We sell to households, campers and small contractors who need mains power where there is none. We want a portable generator that runs on gasoline or propane.

1. Output: at least 3.2 kW continuous on gasoline and 2.8 kW on propane, at 120 V, 60 Hz, single phase.
2. Outlets to NEMA WD 6: one L5-30R, one TT-30R and one duplex 5-20R. Each circuit is protected at its rating. Unused outlets are covered, and no finger can reach a live part.
3. Fuel: at least 15 L of gasoline on board. Propane comes from a separate cylinder whose hose has a 5/16 inch quick coupling. The user changes fuel at the panel without tools, and no setting may feed both fuels.
4. Starting: by hand, without a battery, with a peak pull of 200 N or less.
5. It stops itself when carbon monoxide builds up around it, when oil runs low and when it overspeeds.
6. It is used on dry ground, so no sparks may leave the exhaust. If it tips over, no fuel may run out of the tank's vent.
7. Size: no more than 660 mm long, 570 mm deep and 560 mm high, with everything fitted. Dry mass: no more than 55 kg. Two people lift it by its frame with the tank full.
8. It takes our optional wheel kit, which has two 10 mm axle bolts.
9. Volume: 50,000 a year.

Our works press, cast, mould and machine metal and plastic, and buy in electrical parts. We machine one piece at a time, so no two parts can be finished while assembled together.

**Design reasoning**

**What 3.2 kW asks of the engine**

If the alternator turns 80 % of shaft power into current, 3.2 kW needs 4.0 kW at the crankshaft. A bore of 70 mm and a stroke of 58 mm give 223 cc. At 3,600 rpm the mean pressure is 4,000 × 2 / (223 cm³ × 60/s) = 6.0 bar, a fair demand on a small air-cooled engine. I buy a 3,650 W stator, which leaves some margin.

For strength I take a peak of 50 bar, or 19 kN on the piston. Four M8 head bolts at about 15 kN each clamp with 60 kN.

**Fitting it into 660 x 570 x 560 mm**

|Choice|Taken|Alternative|Why it loses|
|---|---|---|---|
|Speed|Two poles, 3,600 rpm|Four poles, 1,800 rpm|Needs 444 cc at the same 6.0 bar; too heavy for 55 kg|
|Cylinder|25° above horizontal|Upright|Its cover would reach 404 mm, and the tank's floor is at 337 mm; raising tank and frame by 67 mm makes 568 mm|
|Rotor|On the crankshaft's taper, one outer bearing|Own two bearings and a coupling|Adds about 60 mm to a 540 mm drive train, and more mass|
|Fuel control|One valve spindle|Two taps|Both could be open at once|
|Easier starting|Fixed second nose on the intake cam|Flyweight release|Seals fully at speed, but adds small moving pieces to the camshaft|

Starter, engine and alternator lie in line along the frame. The tank lies above them and feeds by gravity. The muffler stands beside the alternator, under a heat shield with about 50 mm of air up to the tank.

**A frame to lift by**

Two hoops of 25 x 1.5 mm tube meet at mid-length. The full machine weighs 620 N. If half of that hung at the middle of one 570 mm lower tube, the moment would be 310 × 570 / 4 = 44 N·m. The tube's 614 mm³ then sees 72 MPa, against a yield of 235 MPa. The hoops' butt weld lies there too; its strength has yet to be worked out.

Four bonded rubber mounts at 45° carry the engine and alternator. Two brackets with 10.5 mm holes and 11 mm sleeves take the wheel kit's bolts.

**Two fuels, one dial**

The dial turns a bought selector valve through 140°, with a sprung ball in three detents: one fuel, stop, the other fuel. A solenoid also shuts the carburetor's gasoline jet on propane and at stop, but only while the generator makes current for it. A demand regulator with the 5/16 inch coupling passes propane only under engine suction.

The tank is two drawn halves. Their mean inside sections give 0.154 m² × 62 mm + 0.145 m² × 64 mm = 18.8 L, and the rounded edges and the recessed top take off about 1 L. A rollover valve closes the vent.

**Starting by hand**

The cam's second nose holds the intake valve up to 0.6 mm open through most of the compression stroke, so that charge escapes at the rope's speed. I estimate that the peak pull falls from about 1,100 N to about 180 N. Two pawls swing out into windows in a cup on the flywheel, and are overrun once the engine fires.

**Power out, fingers kept out**

A regulator holds the voltage through brushes and slip rings. All outlets are fed through a 30 A breaker, and the duplex also through a 20 A one. Rubber flaps cover the outlets, and a rear cover shuts in the wiring. The alternator's end cover has 5 mm slots. The oil sensor and the carbon monoxide and overspeed modules each short the ignition coil.

**Pieces, and what their processes ask**

At 50,000 a year, dies and press tools pay for themselves on nearly every made piece.

|Pieces|Material|Process|What it asks|
|---|---|---|---|
|Hoops|S235 tube|CNC bending, welding, powder coat|One bend radius, 62.5 mm|
|Rails, side plates, panel plate|DC01, 1 to 2 mm|Stamping|Rounded corners|
|Tank, fan cover, muffler shells|DC01, 1 mm|Drawing, then piercing|Sloping walls, generous radii|
|Crankcase, case cover, head, end housing|Aluminium A356|Gravity die casting, machining|Draft; 1.1 mm of stock on machined faces|
|Piston|Aluminium A356|Gravity die casting, turning|Cored crown|
|Connecting rod and cap|Aluminium A380|Die casting, reaming, boring|Draft both ways from the middle|
|Liner; flywheel|Cast iron|Turned from tube; sand cast|Grooves that the barrel grips; draft|
|Crankshaft; camshaft|Steel C45|Forged; turned; both ground|Draft on the webs|
|Gears, cam lobes, rockers, pawls|Sintered steel|Pressing, sintering|Straight sides along the pressing|
|Panel housing, rear cover, flap bases|PP V0|Injection moulding|Even walls, draft|
|Fan, reel; end cover|PA6-GF30; its V0 grade|Injection moulding|Even walls, draft|
|Head gasket|Stainless 304, 0.5 mm|Beading, piercing|Holes after forming|

I buy bearings, seals, valves, carburetor, governor, fuel valve, regulator, windings, receptacles, breakers, modules and fasteners.

**Living with one-piece machining**

The rod and its cap can't be bored as a pair. Each is bored from its own reamed bolt holes, and bolts with ground 5.5 mm shanks line them up. The liner is honed before the crankcase is cast round it, and the valve seats are cut before they are pressed in. Pins in the crankshaft and camshaft time the two timing gears and both lobes without adjustment.

**Order of assembly**

1. Weld and coat the frame; fit feet and mounts.
2. Put governor, crankshaft, piston and rod, lifters and timed camshaft into the crankcase; close it.
3. Add the head, pushrods, rockers and rocker cover.
4. Fit back plate, flywheel, fan, starter cup and ignition coil, then fan cover and carburetor.
5. Fit rotor, stator, end housing and muffler; bring the unit in from the back of the frame and lower it onto its mounts.
6. Add end cover, starter and air filter, then the tank, and last the wired panel.

**Check against the brief**

1. Output: to be tested on both fuels. The stator is rated at 3,650 W.
2. Outlets: types, breakers and covers met. Finger access is to be tested with a probe.
3. Fuel: tank and coupling met, with about 17.8 L and 5/16 inch. Change without tools: met, by a turn of the dial. One fuel at a time: missed during a propane start. The valve shuts off the tank, but gasoline left in the float bowl can be drawn in until the generator powers the solenoid. Before release, the dial must shut the jet itself, without current, and a propane start with a full float bowl must prove it. How the dial's turn reaches the jet, and with what travel and force, has yet to be worked out; the model lacks this shut-off.
4. Starting: no battery needed. The estimated 180 N is too near 200 N to count as met; pull and firing are to be tested, and the cam nose resized if either fails.
5. Self-stopping: all three devices are fitted; their trip points are to be tested.
6. Spark arrester and rollover valve are fitted; both are to be tested.
7. Size: met, at 595 x 511 x 501 mm. Mass: about 50 kg dry against 55 kg, partly on assumed weights, so the first machine must be weighed. Lifting: the lower tubes hold by the stress above, away from their weld; the rails and welds are to be tested.
8. Wheel kit: met.
9. Volume: the processes suit it; line output is to be proven.

**Weak spots I accept or must watch**

- 3,650 W is 30.4 A on a 30 A breaker, so the full rating may trip it in time. The required 3.2 kW is 26.7 A; the breaker's derating in the panel's heat must be checked against it.
- The fixed cam nose leaks charge at speed too, which costs some power; how much is to be calculated, and the output test must cover it.
- Honing, seat cutting and boring before assembly give up some accuracy.
- Cold play at the skirt's end is 0.16 mm. With the piston at 170 °C and the liner at 150 °C, growth takes 0.226 − 0.100 mm, which leaves about 0.03 mm. Tolerances and the liner's distortion in casting must still be added before the skirt is released.
- The rod runs straight on its pin, at about 19,200 / (29.95 × 15.6) = 41 MPa peak, and on the wrist pin at 19,200 / (17.98 × 19.6) = 54 MPa. Both need endurance running.
- Carburetor and air filter hang on two long studs, whose bending under vibration is still open and needs a sum.
- The main bearings are pressed on both rings, which makes dismantling hard.
- The feet are low: the wheel brackets clear flat ground by only 2 mm. Find out whether the rubber sinks that far under the full machine; if so, the feet must grow.
- A tie-bolt lug of the case cover may shrink and leave a void. The die therefore gets a riser at that lug, which is sawn off before machining; first castings must still be cut open.

design.py (build123d, millimetres) builds the pieces and their assembly, and ends with product, the parts list, where each made piece names the folder of its shop programs. Its other words: bodies: what moves as one, the first standing still; joins: how the copies of a body hold; joints: a tree, each at 0 in the pose drawn; stops: copies that meet at the end of a range; loops: pins that close a linkage; couples: gears, screws, belts and cables; followers: pushed along until they touch; springs: their two ends; cables: drawn only; order: each copy with the way it comes from, and how far; show: about six seconds of the product at work; along: threaded on before the wire is fixed; in_place: wound, tied or threaded where it sits; carries: the load of its use; yearly: how many are made in a year; spec: the ratings, loads, sizes and flows of such a product; aside: pushed off its place meanwhile. Part 1 of 5:

FILE: design.py
"""Dual fuel portable generator: 224 cc overhead-valve engine, 3,650 W brushed alternator, 120 V."""

from math import acos, atan2, copysign, cos, degrees, radians, sin, sqrt, tan

from build123d import *


# Frame
TUBE, TUBE_WALL, BEND_R = 25, 1.5, 62.5
FRAME_X, FRAME_Y, FRAME_LOW, FRAME_TOP = 285, 235, 17, 488.5  # centre lines of the tube
SHOULDER_Y, SHOULDER_Z = -133, 407  # corners of the sloping front
RAIL = dict(width=52, legs=(19, 19), t=2, r=2, length=2 * FRAME_Y - TUBE)
RAIL_TOP, ENGINE_RAIL_X, ALTERNATOR_RAIL_X, FOOT_Y = 23, -106, 224, 206
SIDE_X, SIDE_LOW, SIDE_TOP, SIDE_FLANGE, SHEET = 296, 312, 397, 22, 1
BACK_RAIL = dict(width=36, legs=(0, 20), t=1.5, r=1.5, length=2 * FRAME_X - TUBE)
TANK_RAIL, TANK_RAIL_Y = dict(width=20, legs=(0, 14), t=2, r=2, length=576), 168
AXLE_BRACKET = dict(width=30, legs=(51, 51), t=2.5, r=11, length=31, corner=10)
AXLE_X, AXLE_Z, AXLE_HOLE, AXLE_SLEEVE = -197, 39, 10.5, (16, 11, TUBE)
EARTH_TAB = dict(width=23, legs=(0, 26), t=2.5, r=2.5, length=22, corner=8)
EARTH_X, EARTH_Y, EARTH_RISE, EARTH_HOLE = 249, -30, 16, 6.4
LABEL_PLATE = dict(width=23, legs=(6.5, 6.5), t=1.2, r=1, length=72)
LABEL_Y, TIE_TUBE, TIE_Y, TIE_Z, TAB = 80, (12, 10, 2 * (SIDE_X - SHEET)), -190, 384, 3
MOUNT_TOP, MOUNT_OFFSET, MOUNT_WIDTH = 44, 22, 46  # the lower stud stands MOUNT_OFFSET outside the upper one

# Tank
TANK_Y, TANK_SEAM, TANK_DEPTH, TANK_RECESS = 9, 402, 62, 10
TANK_PLAN, TANK_FLANGE = (504, 328, 45), (536, 368, 10)
TANK_BOLTS = [(x, y) for x in (-250, 250) for y in (-166, 166)]
WAIST_X, WAIST_Y, BAY_X = 59, 43, 105  # the raised cross on top
FILLER_X, GAUGE_X, FITTING_HOLE, STRAINER_HOLE, GROMMET_HOLE = -179, -67, 26, 34, 16
NECK_HEIGHT, NECK_HOLE, CAP_D, CUSHION, CUSHION_SQUEEZE = 22, 40, 96, 6, 0.7
OUTLET, TANK_SPACER, CAP_GASKET = (-170, -105), (12, 9, 2 * CUSHION), (58, 43.5, 3.5)

# Control panel; its x and y are the product's x and z, and its z points at the user
PANEL_Y, WALL, SKIRT, HOOD_DEPTH, PLATE_Z, PLATE = -240, 2.5, 17.5, 92, -8, 1.2
PANEL_BOLTS = [(-254, 170), (-254, 366), (254, 241), (254, 366)]
PLATE_SCREWS = [(-30, 203), (90, 203), (205, 203), (-85, 377), (55, 377), (190, 377)]
WINDOW = [(-115, 262, 12), (-56, 206, 12), (225, 206, 12), (238, 219, 12), (238, 346, 12), (210, 374, 12), (-115, 374, 18)]
PLATE_PLAN = [(-122, 259, 8), (-58, 198, 8), (228, 198, 8), (240, 210, 8), (240, 352, 8), (210, 382, 8), (-122, 382, 20)]
METER, METER_HOLE, BREAKERS = (-38, 322), (70, 45, 1), [(129, 338), (195, 338)]
OUTLET_Y, HINGE_GAP, HINGE_Z, HINGE_PIN, FLAP_BASE, FLAP_HEIGHT = 273, 3.5, 3.2, (2, 26), 2, 10
# Receptacles to NEMA WD 6: x, cover's width and height, face diameter, face centres
OUTLETS = {"L5-30": (55, 50, 52, 39.6, [0]), "TT-30": (124, 66, 66, 54, [0]), "5-20": (186, 46, 84, 34, [-19.4, 19.4])}
DIAL, DIAL_D, DIAL_TURN, DETENT_R = (-188, 320), 65, 70, 18
DIAL_Z, SEAT_Z, BALL, BALL_Z, DETENT_SPRING, SPINDLE = -3, -18, 5, -4.4, 11.8, 17.5
SEAT_SCREWS, VALVE_SCREWS = [(x, y) for x in (-30, 30) for y in (-30, 30)], [(-21, 0), (21, 0)]
GAS_INLET, GAS_FLOOR = (-185, 185), -20
GAS_SCREWS = [(-185, 228), (-202.5, 198), (-167.5, 198)]
MODULES, PLATE_STUD = [(10, 240), (80, 330), (-55, 265)], (75, 228)

# Engine; its x and y are the product's y and z, and its z runs along the crankshaft from the cylinder's middle
CYLINDER_X, CRANK_Y, CRANK_Z, TILT = -68, -25, 152, 25
BORE, STROKE, ROD, CROWN, DECK = 70, 58, 92, 23.5, 145
BARREL_D, LINER_D, LINER_FOOT, LINER_GROOVE, LINER_GROOVES = 85, 75, 55, (74, 4), range(30, 85, 12)
CRANKPIN, WRIST_PIN, ROD_WIDTH, ROD_BOLT, END_FLOAT = 30, 18, 19.6, 20, 0.2
CASE_BACK, CASE_FACE, CASE_ROOF, CASE_GASKET, STOCK = -50, 46, 78, 0.5, 1.1
BASE, LEDGE, BASE_STUDS, BASE_BOLT_Z = -105, 19, (-63, 120), 37
BEARING_Z, BEARING_SEAT, REAR_SEAT, SEAL_SEAT, COVER_TOP, BELL_END = 42, 51.98, 46.98, 41, 54, 145  # for 6205, 6204 and the shaft seals
CASE_BOLTS = [(-51, -96), (-68.5, 0), (-28, 99), (35, 98), (103, -18), (86, -96)]
PLATE_BOLTS, DOWELS = [(-33, -80), (55, -86), (30, 72)], [(-59, 74), (108, -46)]
MODULE, PINION, WHEEL = 2, 22, 44
CENTRES = MODULE * (PINION + WHEEL) / 2
CAMSHAFT, CAM_BASE, CAM_NOSE, LIFT, LOBE_WIDTH, CAM_SPAN, CAM_PEAKS = 14, 12, 5, 5.5, 8, 62, (465, 255)
GOVERNOR_ANGLE, GOVERNOR_X, GOVERNOR_TOP, GOVERNOR_ARM, THROTTLE_ARM, THROTTLE_TURN = 108, -6, 114, 98, 16, 76
SPRING_ARM, GOVERNOR_SPRING, ANCHOR_X, ANCHOR_Y, ANCHOR_LUG = 24, 50, 64, 120.5, 6
AIR_GUIDE = dict(width=110, legs=(0, 40), t=1, r=2, length=92, corner=6)
AIR_GUIDE_ALONG, AIR_GUIDE_SHIFT, AIR_GUIDE_BOLT, AIR_GUIDE_SEAT, FIN_TIP, FIN_SIDE = 154, 6, 125.5, -64, -60, 49
# Cylinder head; x along the crankshaft, y toward the pushrods, z along the bore
VALVE_X, VALVE_Y, ROCKER_Y, PUSHROD_Y = 13.5, 8, 34, 60
CHAMBER, PORT_Z, PORT_X, PORT_STUD, SPRING_SEAT, SPRING_LENGTH, ROCKER_Z, BOX_TOP, BOLT_SEAT = 7, 26, 52, 21.5, 44, 24, 80, 88, 54
HEAD_BOLT_ROWS, HEAD_DOWELS = (-32, 50), [(-39, 69), (39, 69)]  # the lower bolts flank the pushrod tunnel
HEAD_BOLTS = [(x, y) for x in (-41, 41) for y in HEAD_BOLT_ROWS]
LID_BOLTS = [(-34, -9), (34, -9), (-34, 70), (34, 70)]
DECK_PLAN, PLUG_Y, PLUG_TILT, PLUG_REACH = [(-48, -46, 8), (48, -46, 8), (48, 78, 8), (-48, 78, 8)], -18, 25, 19
# Flywheel side
FLYWHEEL_D, FLYWHEEL_Z, FLYWHEEL_WIDTH, NOSE_TAPER, DRIVE_PIN = 165, -72, 30, (24, 18), 20
BACK_PLATE, SHROUD_R, SHROUD_BACK, SHROUD_DEPTH = 3, 108, 119, 83
SHROUD_BOLTS = [(88, 77), (95, -67), (-62, 109), (-128, -45), (-138, 145)]
SNOUT, SNOUT_DEPTH, AIR_WINDOW = (40, 212, -63, 48), 28, (84, 202, -59, 43)  # from and to along the bore, and across it
COIL_ANGLE, COIL_BOLTS = 190, [(98, -19), (98, 19)]
CUP_DEPTH, CUP_SHEET, FAN_WEB, MAGNET_ANGLE = 54.5, 1.5, 2.5, 10
STARTER_FLATS, STARTER_DEPTH, STARTER_PCD, ROPE_SIDE, ROPE_OFFSET, ROPE_Z = 148, 46, 166, 30, 21, 28
REEL_Z, PAWL_R, PAWL_PEG, PAWL_SWING, DRAG_SPRING, POST_PLATE = 41, 17, 11, 45, 8, (58, 3)
INSULATOR, CARBURETOR = 46, 54
FILTER_X, FILTER_Z, FILTER_PLAN, FILTER_RIM, FILTER_TOP, FILTER_FLOOR, KNOB_Y = -266, 175, (110, 190, 16), 14, 28, 20, -85

# Alternator and muffler, along the product's x
STATOR_X, STATOR_D, STATOR_LENGTH, ROTOR_D, SPIGOT = 74, 160, 130, 95, 3
TIE_R, LUG_TOP, WEB_TOP, HOUSING_END, END_COVER, ALTERNATOR_FOOT = 90, 241, 244, 260, 28, 83
REAR_BEARING, ROTOR_END = 234, 270
POSTS, AVR, BRUSHES, TERMINALS, BONDS = [(-66, 0), (66, 0)], (0, -50), (0, 44), (-42, 40), [(-25, 62), (0, -91)]
AVR_SIZE, BRUSH_SIZE, TERMINAL_SIZE = (70, 32), (26, 22), (32, 20)
MUFFLER_PLAN, MUFFLER_DEPTH, MUFFLER_Y, MUFFLER_Z, MUFFLER_PIPE = (120, 150, 30), 66, 140, 195, 22
GUARD = dict(width=2 * MUFFLER_DEPTH + 17, legs=(48, 48), t=1, r=2, length=150, corner=6)
SHIELD = dict(GUARD, legs=(52, 52), length=92)  # between muffler and tank

STRAP, STRAP_FOOT, STRAP_ROOT, STRAP_NUT = 3, 11, (81, -98), (-38, 5)
STRAP_BOLTS = [(STRAP_ROOT[0] + x, STRAP_ROOT[1]) for x in (-7, 7)]

GASOLINE_HOSE, PROPANE_HOSE = (6, 10), (10, 17)  # nipple and outside
WELD_NUT, GROMMET, SEALING_WASHER = 6, (13, 9), (16, 10.2, 1.5)

CUT, COMMON = Mode.SUBTRACT, Mode.INTERSECT
X, Y, Z = Vector(1, 0, 0), Vector(0, 1, 0), Vector(0, 0, 1)
PITCH = {3: 0.5, 4: 0.7, 5: 0.8, 6: 1, 8: 1.25, 10: 1.25, 14: 1.25, 16: 1.5}


# ---------------------------------------------------------------- Sketches and features

def polar(r, angle):
    return r * cos(radians(angle)), r * sin(radians(angle))


def rect(width, height, r=0, at=(0, 0)):
    """The corners (x, y, radius) of a rectangle, anticlockwise like every list of corners."""
    return [(at[0] + a * width / 2, at[1] + b * height / 2, r) for a, b in ((-1, -1), (1, -1), (1, 1), (-1, 1))]


def disc(d):
    return rect(d, d, d / 2)


def lug(at, d, reach):
    """A round boss that runs on by reach, away from the origin or toward it."""
    angle = degrees(atan2(at[1], at[0]))
    return [(*tuple(Vector(at) + Vector(x, y).rotate(Axis.Z, angle))[:2], r) for x, y, r in rect(d + abs(reach), d, d / 2, (reach / 2, 0))]


def mirrored(half):
    """The right half of an outline, from the bottom up, and its mirror image."""
    return half + [(-x, *rest) for x, *rest in half[::-1]]


def corners(points):
    """Each corner, its radius, and the ways in and out of it."""
    spots = [Vector(p[0], p[1]) for p in points]
    for p, before, here, after in zip(points, spots[-1:] + spots, spots, spots[1:] + spots[:1]):
        yield here, (*p, 0)[2], (here - before).normalized(), (after - here).normalized()


def inset(points, d):
    moved = []
    for p, r, a, b in corners(points):
        p += Z.cross(a + b) * (d / (1 + a.dot(b)))
        moved.append((p.X, p.Y, r and max(r - d * (1 if a.cross(b).Z > 0 else -1), 0.3)))
    return moved


def outline(points):
    """The face inside a list of corners."""
    arcs, edges = [], []
    for p, r, a, b in corners(points):
        half = acos(min(a.dot(b), 1)) / 2
        arcs.append((p - a * r * tan(half), p + (b - a).normalized() * r * (1 / cos(half) - 1), p + b * r * tan(half)) if r else (p,))
    for arc, following in zip(arcs, arcs[1:] + arcs[:1]):
        if len(arc) == 3:
            edges.append(Edge.make_three_point_arc(*arc))
        if (following[0] - arc[-1]).length > 1e-5:
            edges.append(Edge.make_line(arc[-1], following[0]))
    return Face(Wire(edges))


def prism(points, z0, z1, draft=0, on=Plane.XY, mode=Mode.ADD):
    """Extrudes an outline from z0 to z1, narrowing by the draft."""
    start = outline(points).moved(on.offset(z0).location)
    if not draft:
        return add(Solid.extrude(start, on.z_dir * (z1 - z0)), mode=mode)
    end = outline(inset(points, abs(z1 - z0) * tan(radians(draft)))).moved(on.offset(z1).location)
    return add(Solid.make_loft([start.outer_wire(), end.outer_wire()], ruled=True), mode=mode)


def both_ways(points, z0, z1, draft, on=Plane.XY):
    """An extrusion that is drafted both ways from the parting at z = 0."""
    prism(points, 0, z0, draft, on)
    prism(points, 0, z1, draft, on)


def rod(at, way, d, length, draft=0, mode=Mode.ADD):
    plane, end = Plane(Vector(at), z_dir=way), d / 2 - length * tan(radians(draft))
    return add(Solid.make_cone(d / 2, end, length, plane) if draft else Solid.make_cylinder(d / 2, length, plane), mode=mode)


def pegs(spots, d, z0, z1, draft=0, mode=Mode.ADD):
    """Round bosses or holes from z0, where they are d across, to z1."""
    with Locations(*[tuple(s) for s in spots]):
        rod((0, 0, z0), Z * (z1 - z0), d, abs(z1 - z0), draft, mode)


def peg(d, z0, z1, draft=0, mode=Mode.ADD):
    rod((0, 0, z0), Z * (z1 - z0), d, abs(z1 - z0), draft, mode)


def turned(profile, mode=Mode.ADD):
    """Revolves corners (r, z, radius) about z."""
    return add(Solid.revolve(outline(profile).moved(Plane.XZ.location), 360, Axis.Z), mode=mode)


def hexagon(flats, r=0, turn=0):
    return [(*polar(flats / sqrt(3), turn + 60 * k), r) for k in range(6)]


def level(part, z):
    """The edges that lie at a height."""
    return part.edges().filter_by(lambda e: all(abs((e @ s).Z - z) < 1e-4 for s in (0, 0.5, 1)))


def hole(at, way, d, depth, kind="drill"):
    """A machined hole: kind is drill, ream or tap."""
    return Vector(at), Vector(way).normalized(), d, depth, kind


def drill(holes):
    for at, way, d, depth, kind in holes:
        r, end = ((d - PITCH[d]) / 2, depth + 2 * PITCH[d]) if kind == "tap" else (d / 2, depth)
        steps = [(d / 2, depth), (r, depth)] if kind == "tap" else []
        with Locations(Plane(at, z_dir=way).location):
            turned([(0, -0.5), (d / 2, -0.5), *steps, (r, end), (0, end + 0.6 * r)], CUT)


def drawn(plan, depth, draft, edge, root, t):
    """The solid under a drawn cup's outer face (t = 0) or its inner face (t = the sheet). The flange's top is at z = 0."""
    with BuildPart() as p:
        prism(inset(plan, t * tan(radians(45 - draft / 2))), -t, depth - t, draft)
        foot = [e.center() for e in level(p, -t)]
        prism(rect(900, 900), -t, -20)
        fillet(level(p, depth - t), edge - t)
        fillet([e for e in level(p, -t) if any((e.center() - c).length < 1e-3 for c in foot)], root + t)
    return p.part


def shell(form, t, rim):
    """The sheet between a form's two faces, trimmed to the rim."""
    add(form(0))
    add(form(t), mode=CUT)
    add(Solid.extrude(rim.moved(Pos(0, 0, -50)), Z * 200), mode=COMMON)


def pierce(windows):
    """Each is an axis, an outline across it, and a span along it."""
    planes = {"X": Plane.YZ, "Y": Plane.ZX}
    add([Solid.extrude(outline(points).moved(planes[axis].offset(a).location), planes[axis].z_dir * (b - a)) for axis, points, (a, b) in windows], mode=CUT)


def channel(width, legs, t, r, length, corner=0):
    """Bent sheet along x, lying on z = 0, with a leg at -y (if it has a height) and one at +y."""
    w, (a, b) = width / 2, legs
    near = [(t - w, t, r), (t - w, a), (-w, a), (-w, 0, r + t)] if a else [(-w, t), (-w, 0)]
    prism([(w, 0, r + t), (w, b), (w - t, b), (w - t, t, r), *near], -length / 2, length / 2, on=Plane.YZ)
    if corner:
        prism(mirrored([(length / 2, -1), (length / 2, b, corner)]), -w - 1, w + 1, on=Plane.XZ, mode=COMMON)


def bent_rod(points, r, d, wall=0):
    with BuildPart() as p:
        with BuildLine() as path:
            FilletPolyline(*points, radius=r)
        with BuildSketch(Plane(points[0], z_dir=Vector(points[1]) - Vector(points[0]))):
            Circle(d / 2)
            if wall:
                Circle(d / 2 - wall, mode=CUT)
        sweep(path=path.wire())
    return p.part


def make_ring(outside, inside, length):
    with BuildPart() as p:
        peg(outside, 0, length)
        peg(inside, 0, length, mode=CUT)
    return p.part


def facing(at, way, x=None):
    """A place whose z points along way."""
    return Plane(Vector(at), x_dir=x, z_dir=way).location


# ---------------------------------------------------------------- Places

OVER, ABOUT = Rot(180, 0, 0), Rot(0, 180, 0)
PANEL = facing((0, PANEL_Y, 0), -Y, X)
TANK = Pos(0, TANK_Y, TANK_SEAM + SHEET)
ENGINE = facing((CYLINDER_X, CRANK_Y, CRANK_Z), X, Y)
ALTERNATOR = facing((0, CRANK_Y, CRANK_Z), X, Y)
BARREL = Plane((0, 0, 0), x_dir=Z, z_dir=(*polar(1, TILT), 0))  # within ENGINE
CYLINDER = ENGINE * BARREL.location
HEAD = CYLINDER * Pos(0, 0, DECK + 1)
SHROUD = ENGINE * Pos(0, 0, CASE_BACK - BACK_PLATE - SHEET) * ABOUT
STARTER = SHROUD * Pos(0, 0, SHROUD_DEPTH + SHEET)
REEL = STARTER * Pos(0, 0, REEL_Z) * ABOUT
CRANK = ENGINE * Rot(0, 0, TILT)  # x is the throw, at top dead centre
FLYWHEEL = CRANK * Pos(0, 0, FLYWHEEL_Z) * OVER
PORT = (HEAD * Pos(0, VALVE_Y, PORT_Z)).position
INTAKE, EXHAUST = facing(PORT - X * PORT_X, -X, -Y), facing(PORT + X * PORT_X, X, Y)
PORT_STUDS = [(-PORT_STUD, 0), (PORT_STUD, 0)]


def in_barrel(along, down):
    """A point of the engine's section, from its place along the bore and below it."""
    return tuple(BARREL.from_local_coords((0, down, along)))[:2]


CAM_ALONG = sqrt(CENTRES**2 - PUSHROD_Y**2)
CAM, GOVERNOR = in_barrel(CAM_ALONG, PUSHROD_Y), polar(CENTRES, GOVERNOR_ANGLE)
CAM_ANGLE = degrees(atan2(CAM[1], CAM[0]))
TIE_BOLTS = [polar(TIE_R, 45 + 90 * k) for k in range(4)]
ENGINE_MOUNTS = [CRANK_Y + y for y in BASE_STUDS]
ALTERNATOR_MOUNTS = [CRANK_Y - ALTERNATOR_FOOT, CRANK_Y + ALTERNATOR_FOOT]


# ---------------------------------------------------------------- Frame

def hoop_path(side):
    x = side * FRAME_X
    return [(0, -FRAME_Y, FRAME_LOW), (x, -FRAME_Y, FRAME_LOW), (x, -FRAME_Y, SHOULDER_Z), (x, SHOULDER_Y, FRAME_TOP),
            (x, FRAME_Y, FRAME_TOP), (x, FRAME_Y, FRAME_LOW), (0, FRAME_Y, FRAME_LOW)]


def make_hoop(side):
    return bent_rod(hoop_path(side), BEND_R, TUBE, TUBE_WALL)


def rail_holes(mounts, spare):
    """Along the rail and diameter: the mounts' studs, a spare hole, the feet and their drain holes."""
    return [(mounts[0] - MOUNT_OFFSET, 9), (mounts[1] + MOUNT_OFFSET, 9), (spare, 9), *[(s * y, d) for s in (-1, 1) for y, d in ((FOOT_Y, 6.6), (FOOT_Y - 11, 4.5))]]


ENGINE_RAIL, ALTERNATOR_RAIL = rail_holes(ENGINE_MOUNTS, -158), rail_holes(ALTERNATOR_MOUNTS, -94)


def make_rail(holes):
    with BuildPart() as p:
        channel(**RAIL)
        for x, d in holes:
            pegs([(x, 0)], d, 0, RAIL["t"], mode=CUT)
    return p.part


def side_form(t):
    depth, slope = 4, 55
    with BuildPart() as p:
        prism([(SIDE_LOW - 30, -40), (SIDE_TOP - t, -40), (SIDE_TOP - t, -t, 7 - t), (SIDE_LOW - 30, -t)], -260, 260, on=Plane.YZ)
        emboss = mirrored([(190, SIDE_LOW - 50, 15), (114, 354, 20)])
        prism(inset(emboss, -t * tan(radians(45 - slope / 2))), -t, -t - depth, slope, mode=CUT)
        for z, r in ((-t, 5 - t), (-t - depth, 4 + t)):
            fillet([e for e in level(p, z) if SIDE_LOW - 29 < e.center().Y < 360 and abs(e.center().X) < 200], r)
    return p.part


SIDE_RIM = mirrored([(FRAME_Y - 7.4, SIDE_LOW), (FRAME_Y - 7.4, SIDE_TOP - 20), (FRAME_Y - 12, SIDE_TOP - 7), (FRAME_Y - 12, SIDE_TOP + 5)])
SIDE_COPES = [rect(TUBE, 2 * TUBE, TUBE / 2, (side * (FRAME_Y - 4.5), FRAME_X - SIDE_X - TUBE / 2)) for side in (-1, 1)]


def make_side_plate():
    with BuildPart() as p:
        shell(side_form, SHEET, outline(SIDE_RIM))
        split(bisect_by=Plane.XY.offset(-SIDE_FLANGE))
        for cope in SIDE_COPES:  # the flange clears the tubes
            prism(cope, 7 - SIDE_TOP, -SIDE_TOP - 1, on=Plane.XZ, mode=CUT)
    return p.part


def make_channel(sizes):
    with BuildPart() as p:
        channel(**sizes)
    return p.part


def make_pierced_channel(sizes, height, d):
    with BuildPart() as p:
        channel(**sizes)
        rod((0, -sizes["width"], height), Y, d, 2 * sizes["width"], mode=CUT)
    return p.part


AXLE_RISE = AXLE_Z - FRAME_LOW + TUBE / 2 + AXLE_BRACKET["t"]
TANK_RAIL_HOLES = [(x, y - TANK_RAIL_Y) for x, y in TANK_BOLTS if y > 0]


def make_tab():
    """Carries the panel."""
    with BuildPart() as p:
        prism([(-11, -11, 8), (38, -11, 2), (38, 11, 2), (-11, 11, 8)], 0, TAB)
        peg(6.6, 0, TAB, mode=CUT)
    return p.part


def make_tank_rail():
    """."""
    with BuildPart() as p:
        channel(**TANK_RAIL)
        pegs(TANK_RAIL_HOLES, 6.6, 0, TANK_RAIL["t"], mode=CUT)
    return p.part


def make_foot():
    """Under the rail."""
    height = RAIL_TOP - RAIL["t"]
    with BuildPart() as p:
        turned([(3.3, 0), (16, 0), (13, height, 2), (8, height), (7.5, 7), (3.3, 7)])
    return p.part

def make_mount():
    """Bonded mount: two bent plates with M8 studs, and rubber at 45 degrees between them. -y is outboard."""
    top, rise, half = MOUNT_TOP - RAIL_TOP, 21, MOUNT_WIDTH / 2
    with BuildPart() as p:
        for inner, bend, z in ((13, -14, top - 3), (-11, -35, 0)):
            prism([(bend - rise, z + rise), (bend, z, 5), (inner, z), (inner, z + 3), (bend + 1.2, z + 3, 2), (bend - rise + 2.1, z + rise + 2.1)], -half, half, on=Plane.YZ)
        slope = Plane((0, -46, 13.5), x_dir=X, z_dir=(0, 1, 1))
        prism(rect(34, 19, 4), 0, 26, on=slope)
        prism(mirrored([(half, -35 - rise, 12), (half, 13, 3)]), -1, 60, mode=COMMON)
        peg(8, top, top + 34)
        pegs([(0, -MOUNT_OFFSET)], 8, 0, -14)
        pegs([(0, -MOUNT_OFFSET)], 14, 3, 5, 30)
    return p.part


BASE_PLATE = CRANK_Z + BASE - MOUNT_TOP
BASE_STUD_Z = ENGINE_RAIL_X - CYLINDER_X


def make_base_strap():
    """Spreads the engine's foot onto the mount."""
    with BuildPart() as p:
        prism(rect(100, 24, 4), 0, BASE_PLATE)
        pegs([(BASE_STUD_Z, 0), (BASE_BOLT_Z, 0)], 9, 0, BASE_PLATE, mode=CUT)
    return p.part


# ---------------------------------------------------------------- Tank

SIDE_BAY = mirrored([(WAIST_X + 150, -WAIST_Y - 150, 16), (WAIST_X, -WAIST_Y, 20)])
END_BAY = [(BAY_X, 38, 20), (BAY_X, -38, 20), (BAY_X + 62, -100, 20), (300, -100, 16), (300, 100, 16), (BAY_X + 62, 100, 20)]


def tank_top_form(t):
    with BuildPart() as bays:
        with PolarLocations(0, 2):
            for bay in (SIDE_BAY, END_BAY):
                prism(inset(bay, -1 - t * tan(radians(22.5))), TANK_DEPTH - t + 1, TANK_DEPTH - TANK_RECESS - t, 45)
        fillet(level(bays, TANK_DEPTH - TANK_RECESS - t), 5 + t)
    with BuildPart() as p:
        add(drawn(rect(*TANK_PLAN), TANK_DEPTH, 10, 14, 4, t))
        add(bays.part, mode=CUT)
    return p.part


def tank_bottom_form(t):
    """."""
    return drawn(rect(490, 312, 50), TANK_DEPTH + 2, 5, 16, 5, t)


TANK_TOP_HOLES = [*[(xy, GROMMET_HOLE) for xy in TANK_BOLTS], ((FILLER_X, 0), STRAINER_HOLE), ((GAUGE_X, 0), FITTING_HOLE), ((0, 0), FITTING_HOLE)]
TANK_BOTTOM_HOLES = [*[(xy, GROMMET_HOLE) for xy in TANK_BOLTS], ((OUTLET[0], -OUTLET[1]), 11)]


def make_pressing(form, rim, holes, t=SHEET):
    with BuildPart() as p:
        shell(form, t, outline(rim))
        for at, d in holes:
            pegs([at], d, -10, 100, mode=CUT)
    return p.part


def neck_form(t):
    return drawn(disc(66), NECK_HEIGHT, 3, 3.5, 4, t)


NECK_RIM, CAP_TURN, CAP_STOP, NOTCH_R = disc(84), 90, 74.5, 23.5


def neck_opening():
    with BuildSketch(mode=Mode.PRIVATE) as opening:
        with PolarLocations(0, 2, CAP_STOP):
            add(outline([polar(5, CAP_TURN / 2), polar(5, -4.5), polar(40, -4.5), polar(40, CAP_TURN + 4.5), polar(5, CAP_TURN + 4.5)]))
        Circle(NOTCH_R, mode=COMMON)
        Circle(NECK_HOLE / 2)
    return opening.face()


def make_filler_neck():
    """The cap's bar passes through the notches and turns under the rim; their ends stop the cap."""
    with BuildPart() as p:
        shell(neck_form, SHEET, outline(NECK_RIM))
        extrude(neck_opening(), NECK_HEIGHT, dir=Z, mode=CUT)
    return p.part


CAP_SEAT, BAR_TOP, BAR = 11, 7.5, 3


def cap_body(t):
    with BuildPart() as p:
        turned([(0, 0), (CAP_D / 2 - t, 0), (CAP_D / 2 - 0.6 - t, 16 - 0.7 * t, 6 - t), (30, 22 - t, 10), (0, 22 - t)])
        with PolarLocations(0, 6, 15):
            prism(inset(mirrored([(13, 36, 4), (22.5, 54, 4)]), -t), 23, 11 - t, 12, mode=CUT)
            prism(inset(mirrored([(13, 44.5, 3), (19, 54, 3)]), -t), 12, 0, 2, mode=CUT)
    return p.part


def make_fuel_cap():
    with BuildPart() as p:
        add(cap_body(0))
        add(cap_body(WALL), mode=CUT)
        turned([(27, 21.4), (28.2, 21.4), (28.4, 23), (26.8, 23)], CUT)
        with Locations(*[Rot(0, 0, 15 + 60 * k + a) for k in range(6) for a in (90 - 12, 90 - 6, 90, 96, 102)]):
            rod((44.2, 0, 0), Z, 2, 10, 1)  # grip ribs
        with Locations(*[Rot(0, 0, 45 + 60 * k + a) for k in range(6) for a in (82, 86, 90, 94, 98)]):
            rod((CAP_D / 2 - 0.3, 0, 0), Z, 2, 11, 2)
        turned([(25, CAP_SEAT), (27.5, CAP_SEAT), (27.7, 20), (24.8, 20)])  # presses the gasket
        turned([(18.7, BAR_TOP), (19.8, BAR_TOP), (19.8, BAR_TOP + 1.7), (22.3, BAR_TOP + 1.7), (22.4, 20), (18.55, 20)])  # centres cap and gasket
        with PolarLocations(20.7, 2, CAP_STOP):
            prism(rect(2.9, 3), BAR_TOP, BAR_TOP + 1.7)  # stops
        prism(rect(8.6, 8.6, 2), BAR_TOP, 20, -1)  # carries the bar
        prism(rect(6, 6, 0.5), BAR_TOP, BAR_TOP - BAR + 0.2)
        peg(3.4, BAR_TOP - BAR + 0.2, 19, 0.5, CUT)
    return p.part


def make_cap_bar():
    """Its ramps draw the cap down by 1."""
    with BuildPart() as p:
        prism(rect(45.5, 12, 3), 0, BAR)
        prism(mirrored([(6.1, 0), (6.1, BAR - 1.2), (2, BAR)]), -23, 23, on=Plane.YZ, mode=COMMON)
        prism(rect(12, 12, 1), 0, BAR)
        prism(rect(6.2, 6.2, 0.6), 0, BAR, mode=CUT)
    return p.part


def make_strainer():
    with BuildPart() as p:
        turned([(0, -50), (14, -50), (16.7, 0), (19.5, 0), (19.5, 2), (15.2, 2), (12.6, -48.5), (0, -48.5)])
    return p.part


FITTING_BARB = [(FITTING_HOLE / 2 - 1, -12), (FITTING_HOLE / 2 + 0.4, -SHEET - 0.1), (FITTING_HOLE / 2, -SHEET - 0.1), (FITTING_HOLE / 2, 0)]


def make_gauge():
    with BuildPart() as p:
        turned([(0, -115), (6, -115), (6, 0), (11, 0), (11, -12), *FITTING_BARB, (17, 0), (17, 2.5, 1), (14, 4), (0, 4)])
        with GridLocations(5, 1, 5, 1):
            prism(rect(0.8, 8), 3.6, 4, mode=CUT)  # level marks
    return p.part


def make_rollover_valve():
    with BuildPart() as p:
        turned([(0, -25), (9, -25), (9, 0), (11, 0), (11, -12), *FITTING_BARB, (18, 0), (18, 6), (16, 6), (16, 10, 1), (13, 11), (13, 13), (0, 13)])
        prism(rect(7, 22, 1, at=(0, 7)), 13, 17)
        rod((0, 10, 15), Y, 6, 24)
    return p.part


def make_hose_clamp(nipple, hose):
    """Drawn down to the nipple, with the wall of the hose that it squeezes."""
    with BuildPart() as p:
        add(make_ring(hose + 1, nipple, 8))
        for angle in (70, 110):
            with Locations(Rot(0, 0, angle)):
                prism(rect(8, 1, at=(hose / 2 + 3.5, 0)), 2, 6)
    return p.part


def make_cushion():
    top = CUSHION + CUSHION_SQUEEZE
    with BuildPart() as p:
        turned([(6, 0), (GROMMET_HOLE / 2, 0), (GROMMET_HOLE / 2, SHEET), (12, SHEET), (12, top, 1), (6, top)])
    return p.part


def make_outlet_nipple():
    with BuildPart() as p:
        turned([(2, -10), (5, -10), (5, 6), (3, 6), (3, 14), (2.5, 14), (2.5, 16), (3, 16), (2.4, 20), (2, 20)])
        prism(hexagon(17), 0, 6)
        peg(4, -10, 20, mode=CUT)
    return p.part


# ---------------------------------------------------------------- Control panel

HOUSING_EDGE = [(100, -SKIRT), (395, -SKIRT), (425, -55), (440, -HOOD_DEPTH), (500, -HOOD_DEPTH)]  # its back edge, seen from the side


def gas_pocket(t, mode=Mode.ADD):
    prism(inset([(-239, 156, 14), (-112, 156, 20), (-77, 203, 14), (-137, 256, 14), (-239, 256, 12)], -t / cos(radians(23))), 1, GAS_FLOOR - t, 23, mode=mode)


def housing_body(t):
    """The housing's outside (t = 0) or the room behind it (t = WALL)."""
    plan = [(-269, 163, 12), (-249, 143, 12), (-112, 143, 25), (-62, 194, 6), (248, 194, 15), (269, 215, 15), (269, 383, 10), (250, 402, 10),
            (245, 480, 10), (-245, 480, 10), (-250, 402, 10), (-269, 383, 10)]
    side = [(100, -HOOD_DEPTH - 9), (465, -HOOD_DEPTH - 9), (464, -68, 15), (404, 0, 15), (100, 0)]
    rim = [(-132, 256, 12), (-67, 197, 12), (246, 197, 14), (266, 217, 14), (266, 380, 10), (252, 394, 10), (-132, 394, 22)]
    reach = WAIST_X + TANK_Y - WAIST_Y - PANEL_Y - HOOD_DEPTH  # the tank's recess runs on over the hood
    with BuildPart() as p:
        prism(inset(plan, t), 0, -HOOD_DEPTH, -1)
        prism(inset(side, t), -300, 300, on=Plane.YZ, mode=COMMON)
        fillet([e for e in p.edges() if e.center().Z > 1 - HOOD_DEPTH and is_crease(p, e)], 5 - t)
        prism(inset(rim, t * 0.5 - 1), -2 - t, 3 - t, 35)
        notch = mirrored([(reach - 25, -HOOD_DEPTH - 25), (reach + 65, -HOOD_DEPTH + 65)])
        prism(inset(notch, -1 - 1.41 * t), -1, TANK_RECESS + t, 45, Plane((0, 463, 0), x_dir=X, z_dir=(0, -1, -0.02)), CUT)
        prism(inset([(-239, 250, 3), (-137, 250, 3), (-137, 376, 12), (-239, 376, 12)], -1 - 0.6 * t), 1, -4 - t, 30, mode=CUT)
        gas_pocket(t, CUT)
        prism(inset(WINDOW, -1.2 * t - 0.6), 4, PLATE_Z, 32, mode=CUT)
        pegs(PANEL_BOLTS, 19.5 + 1.6 * t, 3.5, -9 - t, 12, CUT)
    return p.part


def is_crease(part, edge):
    a, b = [f.normal_at(edge @ 0.5) for f in part.faces() if any(edge.is_same(e) for e in f.edges())]
    return a.dot(b) < 0.9


def make_housing():
    with BuildPart() as p:
        add(housing_body(0))
        add(housing_body(WALL), mode=CUT)
        with BuildPart(mode=COMMON):
            prism([*HOUSING_EDGE, (500, 10), (100, 10)], -300, 300, on=Plane.YZ)
            prism([(-241, 158), (-108, 158), (-77, 203), (-137, 258), (-241, 258)], -SKIRT, GAS_FLOOR - WALL - 1)
        pegs(PANEL_BOLTS, 13, -10, -SKIRT, 1)
        pegs(PLATE_SCREWS, 7.5, 1.5, PLATE_Z, 1)
        seat = [(DIAL[0] + x, DIAL[1] + y) for x, y in SEAT_SCREWS]
        pegs(seat, 9, -5, SEAT_Z, 1)
        pegs(PANEL_BOLTS, 6.6, -SKIRT, 0, 1, CUT)
        pegs(PLATE_SCREWS, 2.8, PLATE_Z, 1, 0.5, CUT)
        pegs(seat, 3.4, SEAT_Z, -6, 0.5, CUT)
        pegs([DIAL], 50, -10, 0, mode=CUT)
        pegs(GAS_SCREWS, 5.5, GAS_FLOOR - WALL, GAS_FLOOR, mode=CUT)
        pegs([GAS_INLET], 15, GAS_FLOOR - WALL, GAS_FLOOR, mode=CUT)
    return p.part


def outlet_screws(kind):
    _, width, height, *_ = OUTLETS[kind]
    return [(s * (width / 2 - 8), s * (height / 2 - 8)) for s in (-1, 1)]


def outlet_faces(kind, z0, z1, play=0, mode=Mode.ADD):
    *_, d, centres = OUTLETS[kind]
    with BuildSketch(mode=Mode.PRIVATE) as face:
        Circle(d / 2 + play)
        if len(centres) == 2:
            Rectangle(d + 9, 28.6 + 2 * play, mode=COMMON)
    add([Solid.extrude(face.face().moved(Pos(0, y, z0)), Z * (z1 - z0)) for y in centres], mode=mode)


def outlet_slots(kind, z0, z1):
    """The blade and earth slots of NEMA L5-30R, TT-30R and 5-20R."""
    with BuildSketch(mode=Mode.PRIVATE) as slots:
        with Locations(*[(0, y) for y in OUTLETS[kind][4]]):
            if kind == "L5-30":
                for angle in (60, 180, 300):
                    arc = Edge.make_circle(12, start_angle=angle - 22, end_angle=angle + 22)
                    SlotArc(arc, 2.6)
            elif kind == "TT-30":
                for side in (-1, 1):
                    with Locations(Pos(side * 11.5, -9) * Rot(0, 0, side * 45)):
                        Rectangle(13, 3.2)
                add(outline([(-4.5, 9, 4.5), (4.5, 9, 4.5), (4.5, 20), (-4.5, 20)]))
            else:
                for w, h, at in ((2, 8.5, (-6.3, 4)), (4, 2, (-8.5, 4)), (2, 7, (6.3, 4))):
                    add(outline(rect(w, h, at=at)))
                add(outline(rect(5.2, 5.2, 2.6, (0, -8))))
    add([Solid.extrude(f.moved(Pos(0, 0, z0)), Z * (z1 - z0)) for f in slots.faces()], mode=CUT)


def make_panel_plate():
    with BuildPart() as p:
        prism(PLATE_PLAN, 0, PLATE)
        prism(rect(*METER_HOLE, METER), 0, PLATE, mode=CUT)
        pegs(BREAKERS, 10.5, 0, PLATE, mode=CUT)
        pegs(PLATE_SCREWS, 4, 0, PLATE, mode=CUT)
        for kind, (x, *_) in OUTLETS.items():
            with Locations((x, OUTLET_Y)):
                outlet_faces(kind, 0, PLATE, 0.3, CUT)
                pegs(outlet_screws(kind), 3.4, 0, PLATE, mode=CUT)
    return p.part


REAR_DEPTH, HARNESS, LEADS = 52, (-165, 235), (92, 278)


def rear_form(t):
    return drawn([(-x, y, r) for x, y, r in inset(WINDOW, 5)][::-1], REAR_DEPTH, 2, 4, 1, t)


def make_rear_cover():
    """Shuts in the live parts."""
    with BuildPart() as p:
        prism([(-x, y, r) for x, y, r in PLATE_PLAN][::-1], 0, 2)
        add(rear_form(0).split(Plane.XY))
        add(rear_form(2), mode=CUT)
        pegs([(-x, y) for x, y in PLATE_SCREWS], 4, 0, 2, mode=CUT)
        pegs([(-x, y + 23) for x, y in MODULES], 4.5, REAR_DEPTH - 2, REAR_DEPTH, mode=CUT)
        pegs([HARNESS, LEADS], GROMMET[0], REAR_DEPTH - 2, REAR_DEPTH, mode=CUT)
        with Locations((-MODULES[1][0] - 40, MODULES[1][1])), GridLocations(6, 1, 4, 1):
            prism(rect(2.5, 30, 1), REAR_DEPTH - 2, REAR_DEPTH, mode=CUT)  # let air to the CO module and the breakers' heat out
    return p.part


def make_module():
    """A potted module with an M4 lug."""
    with BuildPart() as p:
        prism(rect(44, 32, 2), 0, 18)
        prism(rect(12, 14, 3, (0, 22)), 0, 8)
        pegs([(0, 23)], 4, 0, 8, mode=CUT)
    return p.part


def make_receptacle(kind):
    _, width, height, *_ = OUTLETS[kind]
    with BuildPart() as p:
        prism(rect(width - 8, height - 8, 4), 0, -8)
        prism(rect(width - 18, height - 18, 6), -8, -28)
        outlet_faces(kind, 0, 6)
        outlet_slots(kind, -12, 6)
        pegs(outlet_screws(kind), 3, 0, -8, mode=CUT)
        with GridLocations(10, 1, 3, 1):
            peg(6, -28, -31)  # live, earth and neutral terminals
    return p.part


def make_flap_base(kind):
    _, width, height, *_ = OUTLETS[kind]
    axis = height / 2 + HINGE_GAP
    with BuildPart() as p:
        with GridLocations(20.5, 1, 2, 1):  # ears
            prism(rect(3.6, 20, at=(0, axis)), 0, 7, 1)
        prism([(axis - 5, 0), (axis + 3, 0), (axis + 2.9, HINGE_Z + 3, 2.8), (axis - 2.9, HINGE_Z + 3, 2.8), (axis - 3, FLAP_BASE), (axis - 5, FLAP_BASE)], -13, 13, on=Plane.YZ, mode=COMMON)
        prism(rect(width, height, 6), 0, FLAP_BASE)
        prism(rect(24, 3.6, at=(0, axis + 5)), 0, 4, 1)  # stops the open flap
        with GridLocations(20.5, 1, 2, 1):
            prism(rect(3.4, 3, at=(0, axis + 3.5)), 0, 4, 1)
        rod((-13, axis, HINGE_Z), X, HINGE_PIN[0] - 0.02, 26, mode=CUT)
        outlet_faces(kind, 0, FLAP_BASE, 0.3, CUT)
        pegs(outlet_screws(kind), 3.4, 0, FLAP_BASE, mode=CUT)
    return p.part


def flap_tab(kind):
    height = OUTLETS[kind][2]
    return mirrored([(9, -height / 2 - 13, 5), (11, -height / 2 + 1.5)])


def make_flap(kind):
    _, width, height, *_ = OUTLETS[kind]
    axis = height / 2 + HINGE_GAP
    with BuildPart() as knuckle:
        both_ways(rect(16.4, 20, at=(0, axis)), -2, 5, 1)
        prism([(axis - 4.5, 0), (axis - 2.7, 0), (axis - 2.6, -1.4, 1), (axis + 2.6, -1.4, 1.2), (axis + 2.7, 0), (axis + 2.6, 3.9, 2.4), (axis - 4.5, 3.9)], -9, 9, on=Plane.YZ, mode=COMMON)
    with BuildPart() as p:
        prism(rect(width, height, 6), 0, FLAP_HEIGHT, 3)
        fillet(level(p, FLAP_HEIGHT), 2.5)
        prism(flap_tab(kind), FLAP_HEIGHT - 4.5, FLAP_HEIGHT - 2.5)
        prism(rect(22, 2, at=(0, 0.85 - height / 2)), FLAP_HEIGHT - 4.5, 0, 1.5)
        add(knuckle.part)
        prism(rect(width - 4, height - 4, 4), 0, FLAP_HEIGHT - 2.2, 3, mode=CUT)
        rod((-9, axis, HINGE_Z - FLAP_BASE), X, HINGE_PIN[0] + 0.25, 18, mode=CUT)
        outlet_faces(kind, FLAP_HEIGHT, FLAP_HEIGHT + 0.6, -0.8 if kind == "L5-30" else 0)
        outlet_slots(kind, FLAP_HEIGHT, FLAP_HEIGHT + 1)
    return p.part


def make_meter():
    with BuildPart() as p:
        prism(rect(79, 54, 4), 0, 4, 20)
        prism(inset(rect(*METER_HOLE), 0.2), 0, -22)
        with PolarLocations(METER_HOLE[0] / 2, 2):  # snap arms
            prism(rect(8, 18), 0, -18, mode=CUT)
            prism([(-1.4, -19), (-0.2, -19), (-0.2, -7), (0.7, -PLATE - 0.1), (-0.2, -PLATE - 0.1), (-0.2, -0.3), (-1.4, -0.3)], -7, 7, on=Plane.XZ)
        prism(rect(56, 24, 1, (0, 5)), 4, 3, 20, mode=CUT)
        with Locations(*[(x, 5) for x in (-20, -11, 3, 12)]):  # the display's figures
            prism(rect(6.5, 16, 0.5), 3, 3.3)
            for y in (-3.7, 3.7):
                prism(rect(3.5, 5.6, at=(0, y)), 3, 3.3, mode=CUT)
        pegs([(-20, -13)], 5, 4, 5.5)
    return p.part


def make_breaker():
    with BuildPart() as p:
        prism(rect(15, 30, 2), 0, -32)
        peg(10, 0, 9)
        peg(6, 9, 14)
        with GridLocations(1, 16, 1, 2):
            prism(rect(6.3, 0.8), -32, -41)
    return p.part


def make_boot():
    with BuildPart() as p:
        turned([(0, 15.5), (0, 14), (5.2, 14), (5.4, 4.2), (6.8, 4.2), (6.8, 0), (8.6, 0), (8.5, 5.6), (6.8, 5.6), (6.5, 15.5, 1)][::-1])
        with PolarLocations(8.4, 24):
            peg(1.3, 0, 5)
    return p.part


STOP_R, STOP_ARC, LEDGE_Z = 12.5, 28, 10


def stop_arc(half_angle, width):
    with BuildSketch(mode=Mode.PRIVATE) as arc:
        SlotArc(Edge.make_circle(STOP_R, start_angle=-90 - half_angle, end_angle=-90 + half_angle), width)
    return arc.face()


def dial_windows(mode=Mode.ADD):
    """They leave the ledges under which the cover's hooks catch."""
    with GridLocations(1, 54, 1, 2):
        prism(rect(6, 2.8), 0, LEDGE_Z, 0.6, mode=mode)


def make_dial():
    """z = 0 is its back, where the ball runs."""
    grip = mirrored([(6.5, -DIAL_D / 2 + 1.5, 2), (9.5, 0, 80), (6.5, DIAL_D / 2 - 1.5, 2)])
    with BuildPart() as p:
        turned([(0, 0), (DIAL_D / 2, 0), (DIAL_D / 2 - 0.5, 7, 1.5), (DIAL_D / 2 - 3.5, 7, 1), (DIAL_D / 2 - 4.5, 3), (0, 3)])
        with PolarLocations(DIAL_D / 2 + 2.2, 20, 9):
            peg(6, 8, 2, 3, CUT)
        prism(grip, 2, 22, 2)
        prism(rect(8.6, 54, 1), 22, 3, 0.5, mode=CUT)
        peg(12, 0, -9, 1)  # hub with a flat in its bore
        prism(mirrored([(3.65, -3.65, 3.6), (3.65, 2.65)]), -9, 0, 0.6, mode=CUT)
        peg(4.4, 0, 3, mode=CUT)
        extrude(stop_arc(STOP_ARC, 3), DIAL_Z - SEAT_Z + 2, dir=-Z, taper=0.6)  # stop
        dial_windows(CUT)
        pegs([polar(DETENT_R, 90 + k * DIAL_TURN) for k in (-1, 0, 1)], 4.4, 0, 1.1, 50, CUT)  # detents
    return p.part


def make_dial_cover():
    with BuildPart() as p:
        prism(rect(12.2, 59, 1.5), 0, 1.8, 10)
        prism(rect(8.3, 53.4, 1), 0, -3)
        prism(rect(5.6, 51, 0.5), -3, 0, mode=CUT)
        hook = LEDGE_Z - 22.1
        with PolarLocations(0, 2):
            prism([(25.65, hook - 3), (26.3, hook - 3), (27.4, hook), (26.7, hook), (26.7, -2), (25.5, -2)], -2.4, 2.4, on=Plane.YZ)
        prism(rect(1.2, 56), 1.4, 1.8, mode=CUT)
    return p.part


def make_dial_seat():
    """Carries the fuel valve, the detent and the dial's stops."""
    with BuildPart() as p:
        prism(rect(72, 72, 6), 0, 2.5)
        pegs([(0, DETENT_R)], 9.5, 2.5, 17, 1)
        pegs([(0, DETENT_R)], 5.3, 17, 2.5, 0.5, CUT)
        peg(13, 0, 2.5, mode=CUT)
        pegs(SEAT_SCREWS + VALVE_SCREWS, 4.6, 0, 2.5, mode=CUT)
        extrude(stop_arc(STOP_ARC + DIAL_TURN - 1.8, 3.6), 2.5, dir=Z, mode=CUT)
    return p.part


VALVE_NIPPLES = [(GASOLINE_HOSE[0], -15), (PROPANE_HOSE[0], -30.5)]


def make_fuel_valve():
    """Gasoline passes its thin pair of nipples, propane the thick pair."""
    with BuildPart() as p:
        prism(rect(52, 12, 5), 0, -7)
        peg(26, 0, -36)
        for d, z in VALVE_NIPPLES:
            rod((-28, 0, z), X, d, 56)
        peg(7.1, 0, -20, mode=CUT)
        pegs(VALVE_SCREWS, 4, 0, -7, mode=CUT)
    return p.part


def make_valve_spindle():
    with BuildPart() as p:
        peg(7, -20, SPINDLE)
        prism(rect(8, 4, at=(0, 4.5)), SPINDLE - 10, SPINDLE, mode=CUT)
        peg(4, SPINDLE, SPINDLE - 12, mode=CUT)
    return p.part


def make_regulator():
    """Demand regulator; its inlet is the 5/16 inch quick coupling."""
    middle = (0, 32)
    with BuildPart() as p:
        pegs([(0, 20)], 62, 0, -36)
        pegs([middle], 100, -36, -56, 8)
        pegs([(x + middle[0], y + middle[1]) for x, y in (polar(50, 10 + 60 * k) for k in range(6))], 11, -36, -46)
        turned([(0, 0), (7, 0), (7, 18), (5, 19), (5, 23), (4, 23), (4, 5), (0, 5)])
        rod((0, 70, -44), Y, PROPANE_HOSE[0], 26)
        pegs([(x - GAS_INLET[0], y - GAS_INLET[1]) for x, y in GAS_SCREWS], 5, 0, -16, mode=CUT)
    return p.part


def make_gas_cap():
    with BuildPart() as p:
        turned([(0, 0), (0, -4), (10, -4), (10, 0)][::-1])
        turned([(0, 0), (10.5, 0), (10, 23), (6.8, 23), (6.8, 1), (0, 1)])
        with PolarLocations(11, 8, 22.5):
            prism(rect(7, 6.5, 2), 0, -4)
        peg(9, -4, -3, mode=CUT)
        prism(rect(4, 48, at=(0, -33)), 0, -2)  # tether
    return p.part

# ---------------------------------------------------------------- Engine: crankcase and cover (inside

CASE_ROOM = [(-45, -100, 8), (72, -100, 25), (104, -62, 25), (*in_barrel(CASE_ROOF, 72), 10), (*in_barrel(CASE_ROOF, -62), 10),
             (-40, 92, 14), (-63, 55, 20), (-63, -30, 20), (-45, -56, 10)]
COVER_FACE = CASE_FACE + CASE_GASKET
FILLER_AT, FILLER_WAY = Vector(-69, -54), Vector(*polar(1, -30))
DRAIN_AT, SENSOR_AT = Vector(-75, BASE + 9.5), Vector(113, -69)
TUNNEL = rect(48, 22, 6, (0, 59))
LIFTERS = [(-VALVE_X, PUSHROD_Y), (VALVE_X, PUSHROD_Y)]
VALVES = [(-VALVE_X, VALVE_Y), (VALVE_X, VALVE_Y)]


def barrel_block(start, end, above, below, r=0):
    return [(*in_barrel(along, down), r) for along, down in ((start, below), (end, below), (end, above), (start, above))]


def barrel_hole(x, down, along, d, depth, kind="drill"):
    return hole(BARREL.from_local_coords((x, down, along)), -BARREL.z_dir, d, depth, kind)


def case_room():
    with BuildPart() as p:
        prism(CASE_ROOM, CASE_FACE + STOCK, CASE_BACK + 5, 1.5)
        fillet(level(p, CASE_BACK + 5), 2)
    return p.part


def barrel_cores():
    """The cylinder's bore and the pushrod tunnel."""
    with BuildPart() as p:
        peg(LINER_D, DECK + STOCK, DECK)
        peg(BORE + 2, DECK, LINER_FOOT)
        prism(TUNNEL, DECK + STOCK, CASE_ROOF + 6, 1)
        pegs(LIFTERS, 15, CASE_ROOF + 6, 96, 3, CUT)
    return p.part.moved(BARREL.location)


def saddle_cores():
    """Two pockets from behind, down to the barrel's wall, with a rib between them."""
    with BuildPart() as p:
        for down in (-20, 20):
            prism(barrel_block(LINER_FOOT + 5, CASE_ROOF, down - 17, down + 17, 3), CASE_BACK, -33, 3)
        rod((0, 0, 0), BARREL.z_dir, BARREL_D, DECK, mode=CUT)
    return p.part


def bearing_core(side):
    floor = BEARING_Z + 15 - STOCK
    peg(BEARING_SEAT - 2 * STOCK, side * BEARING_Z, side * floor, 2, CUT)
    peg(SEAL_SEAT - 2 * STOCK, side * floor, side * 65, 2, CUT)


def make_liner():
    """Cast into the barrel, which shrinks into its grooves."""
    length, (root, width) = DECK - LINER_FOOT, LINER_GROOVE
    with BuildPart() as p:
        turned([(BORE / 2, 0), (LINER_D / 2, 0), (LINER_D / 2, length), (BORE / 2 + 0.5, length), (BORE / 2, length - 0.5)])
        for z in LINER_GROOVES:
            turned(rect(LINER_D - root, width, at=(LINER_D / 2, z)), CUT)
    return p.part


LINER = BARREL.location * Pos(0, 0, LINER_FOOT)


def crankcase_casting():
    top = CASE_FACE + STOCK
    with BuildPart() as p:
        both_ways(inset(CASE_ROOM, -5.1), CASE_BACK, top, 1)
        for x0, x1 in ((-75.8, -42), (76, 132)):  # feet
            both_ways(rect(x1 - x0, LEDGE + 2.1, 2, ((x0 + x1) / 2, BASE + LEDGE / 2 - 0.4)), CASE_BACK, top - 1, 1)
        rod(BARREL.z_dir * 60, BARREL.z_dir, BARREL_D, DECK - 62)
        both_ways(barrel_block(70, DECK, 30, 75, 3), -29.5, 29.5, 1)
        both_ways(barrel_block(DECK - 7, DECK + 3, FIN_TIP, 79, 2), -FIN_SIDE, FIN_SIDE, 1)
        for down in HEAD_BOLT_ROWS:
            both_ways(barrel_block(DECK - 25, DECK - 2, down - 8, down + 8, 2), 0.5 - FIN_SIDE, FIN_SIDE - 0.5, 1)
        for along in range(94, 134, 9):  # fins
            both_ways(barrel_block(along - 2.5, along + 2.5, FIN_TIP, 82), -45, 45, 1)
        rod(in_barrel(AIR_GUIDE_BOLT, AIR_GUIDE_SEAT), BARREL.y_dir, 12.5, 24, -1.2)
        split(bisect_by=BARREL.offset(DECK + STOCK), keep=Keep.BOTTOM)
        pegs(CASE_BOLTS, 17.5, 0, top, 1)
        prism(barrel_block(CASE_ROOF + 2, 94, 49, 71), 0, 44, 1)  # ties the nearest boss to the first fin
        pegs(DOWELS, 13.5, 0, top, 1)
        peg(71, CASE_BACK, -60, 3)
        peg(52, -60, -65, 3)
        rod((GOVERNOR_X, GOVERNOR_TOP, 0), -Y, 17, 22, -2)
        prism([(38, 88), (50, 88), (ANCHOR_X + ANCHOR_LUG, 112), (ANCHOR_X + ANCHOR_LUG, 127), (ANCHOR_X, 127), (ANCHOR_X, 115)], 0, -SPRING_ARM - 7, 1)  # holds the speed screw
        rod(SENSOR_AT, -X, 22, 22, -2)
        rod(FILLER_AT, FILLER_WAY, 24, 32, -2)
        rod(DRAIN_AT - X * (1 + STOCK), X, 18, 5)
        add(case_room(), mode=CUT)
        peg(62, CASE_BACK + 4, -BEARING_Z, 5)
        pegs([CAM], 24, CASE_BACK + 4, -28, 2)
        pegs([GOVERNOR], 16, CASE_BACK + 4, -40.3, 3)
        pegs(PLATE_BOLTS, 14, CASE_BACK + 4, -33, 2)
        prism(barrel_block(LINER_FOOT - 0.5, CASE_ROOF + 2, -42, 42, 3), CASE_BACK + 4, 0, 1)  # saddle behind the liner's foot
        add(saddle_cores(), mode=CUT)
        bearing_core(-1)
        pegs([CAM], 13, -28, -42, 3, CUT)
        for z in (CASE_BACK, top - 1):  # the long foot is cored out
            prism(rect(14, 10, 3, (105, BASE + LEDGE / 2 - 0.5)), z, z / 16, 2, mode=CUT)
        add(barrel_cores(), mode=CUT)
        rod(BARREL.z_dir * LINER_FOOT, -BARREL.z_dir, LINER_D, 2, mode=CUT)
        add(LINER * make_liner(), mode=CUT)
    return p.part


CASE_HOLES = [
    *[hole((*xy, CASE_FACE), -Z, 8, 17, "tap") for xy in CASE_BOLTS],
    *[hole((*xy, CASE_FACE), -Z, 5.98, 8, "ream") for xy in DOWELS],
    *[hole((*xy, CASE_BACK), Z, 6, 11, "tap") for xy in PLATE_BOLTS],
    hole((*CAM, -28), -Z, CAMSHAFT, 15, "ream"),
    hole((*GOVERNOR, CASE_BACK), Z, 5.97, 11, "ream"),
    hole((GOVERNOR_X, GOVERNOR_TOP, 0), -Y, 6.1, 27, "ream"),
    hole((GOVERNOR_X, GOVERNOR_TOP, 0), -Y, 11, 4.5, "ream"),
    hole((ANCHOR_X, ANCHOR_Y, -SPRING_ARM), X, 4.5, ANCHOR_LUG),
    hole(in_barrel(AIR_GUIDE_BOLT, AIR_GUIDE_SEAT), BARREL.y_dir, 6, 11, "tap"),
    hole(SENSOR_AT, -X, 14, 24, "tap"),
    *[hole((x, BASE, z), Y, 9, LEDGE + 2) for x in BASE_STUDS for z in (BASE_STUD_Z, BASE_BOLT_Z)],
    hole(FILLER_AT, FILLER_WAY, 16, 33, "tap"),
    hole(DRAIN_AT - X, X, 10, 36, "tap"),
    *[barrel_hole(*xy, DECK, 8, 18, "tap") for xy in HEAD_BOLTS],
    *[barrel_hole(*xy, 96, 8, 22, "ream") for xy in LIFTERS],
    *[barrel_hole(*xy, DECK, 5.98, 8, "ream") for xy in HEAD_DOWELS],
    barrel_hole(0, PUSHROD_Y, 96, 8, 22),  # oil return
]
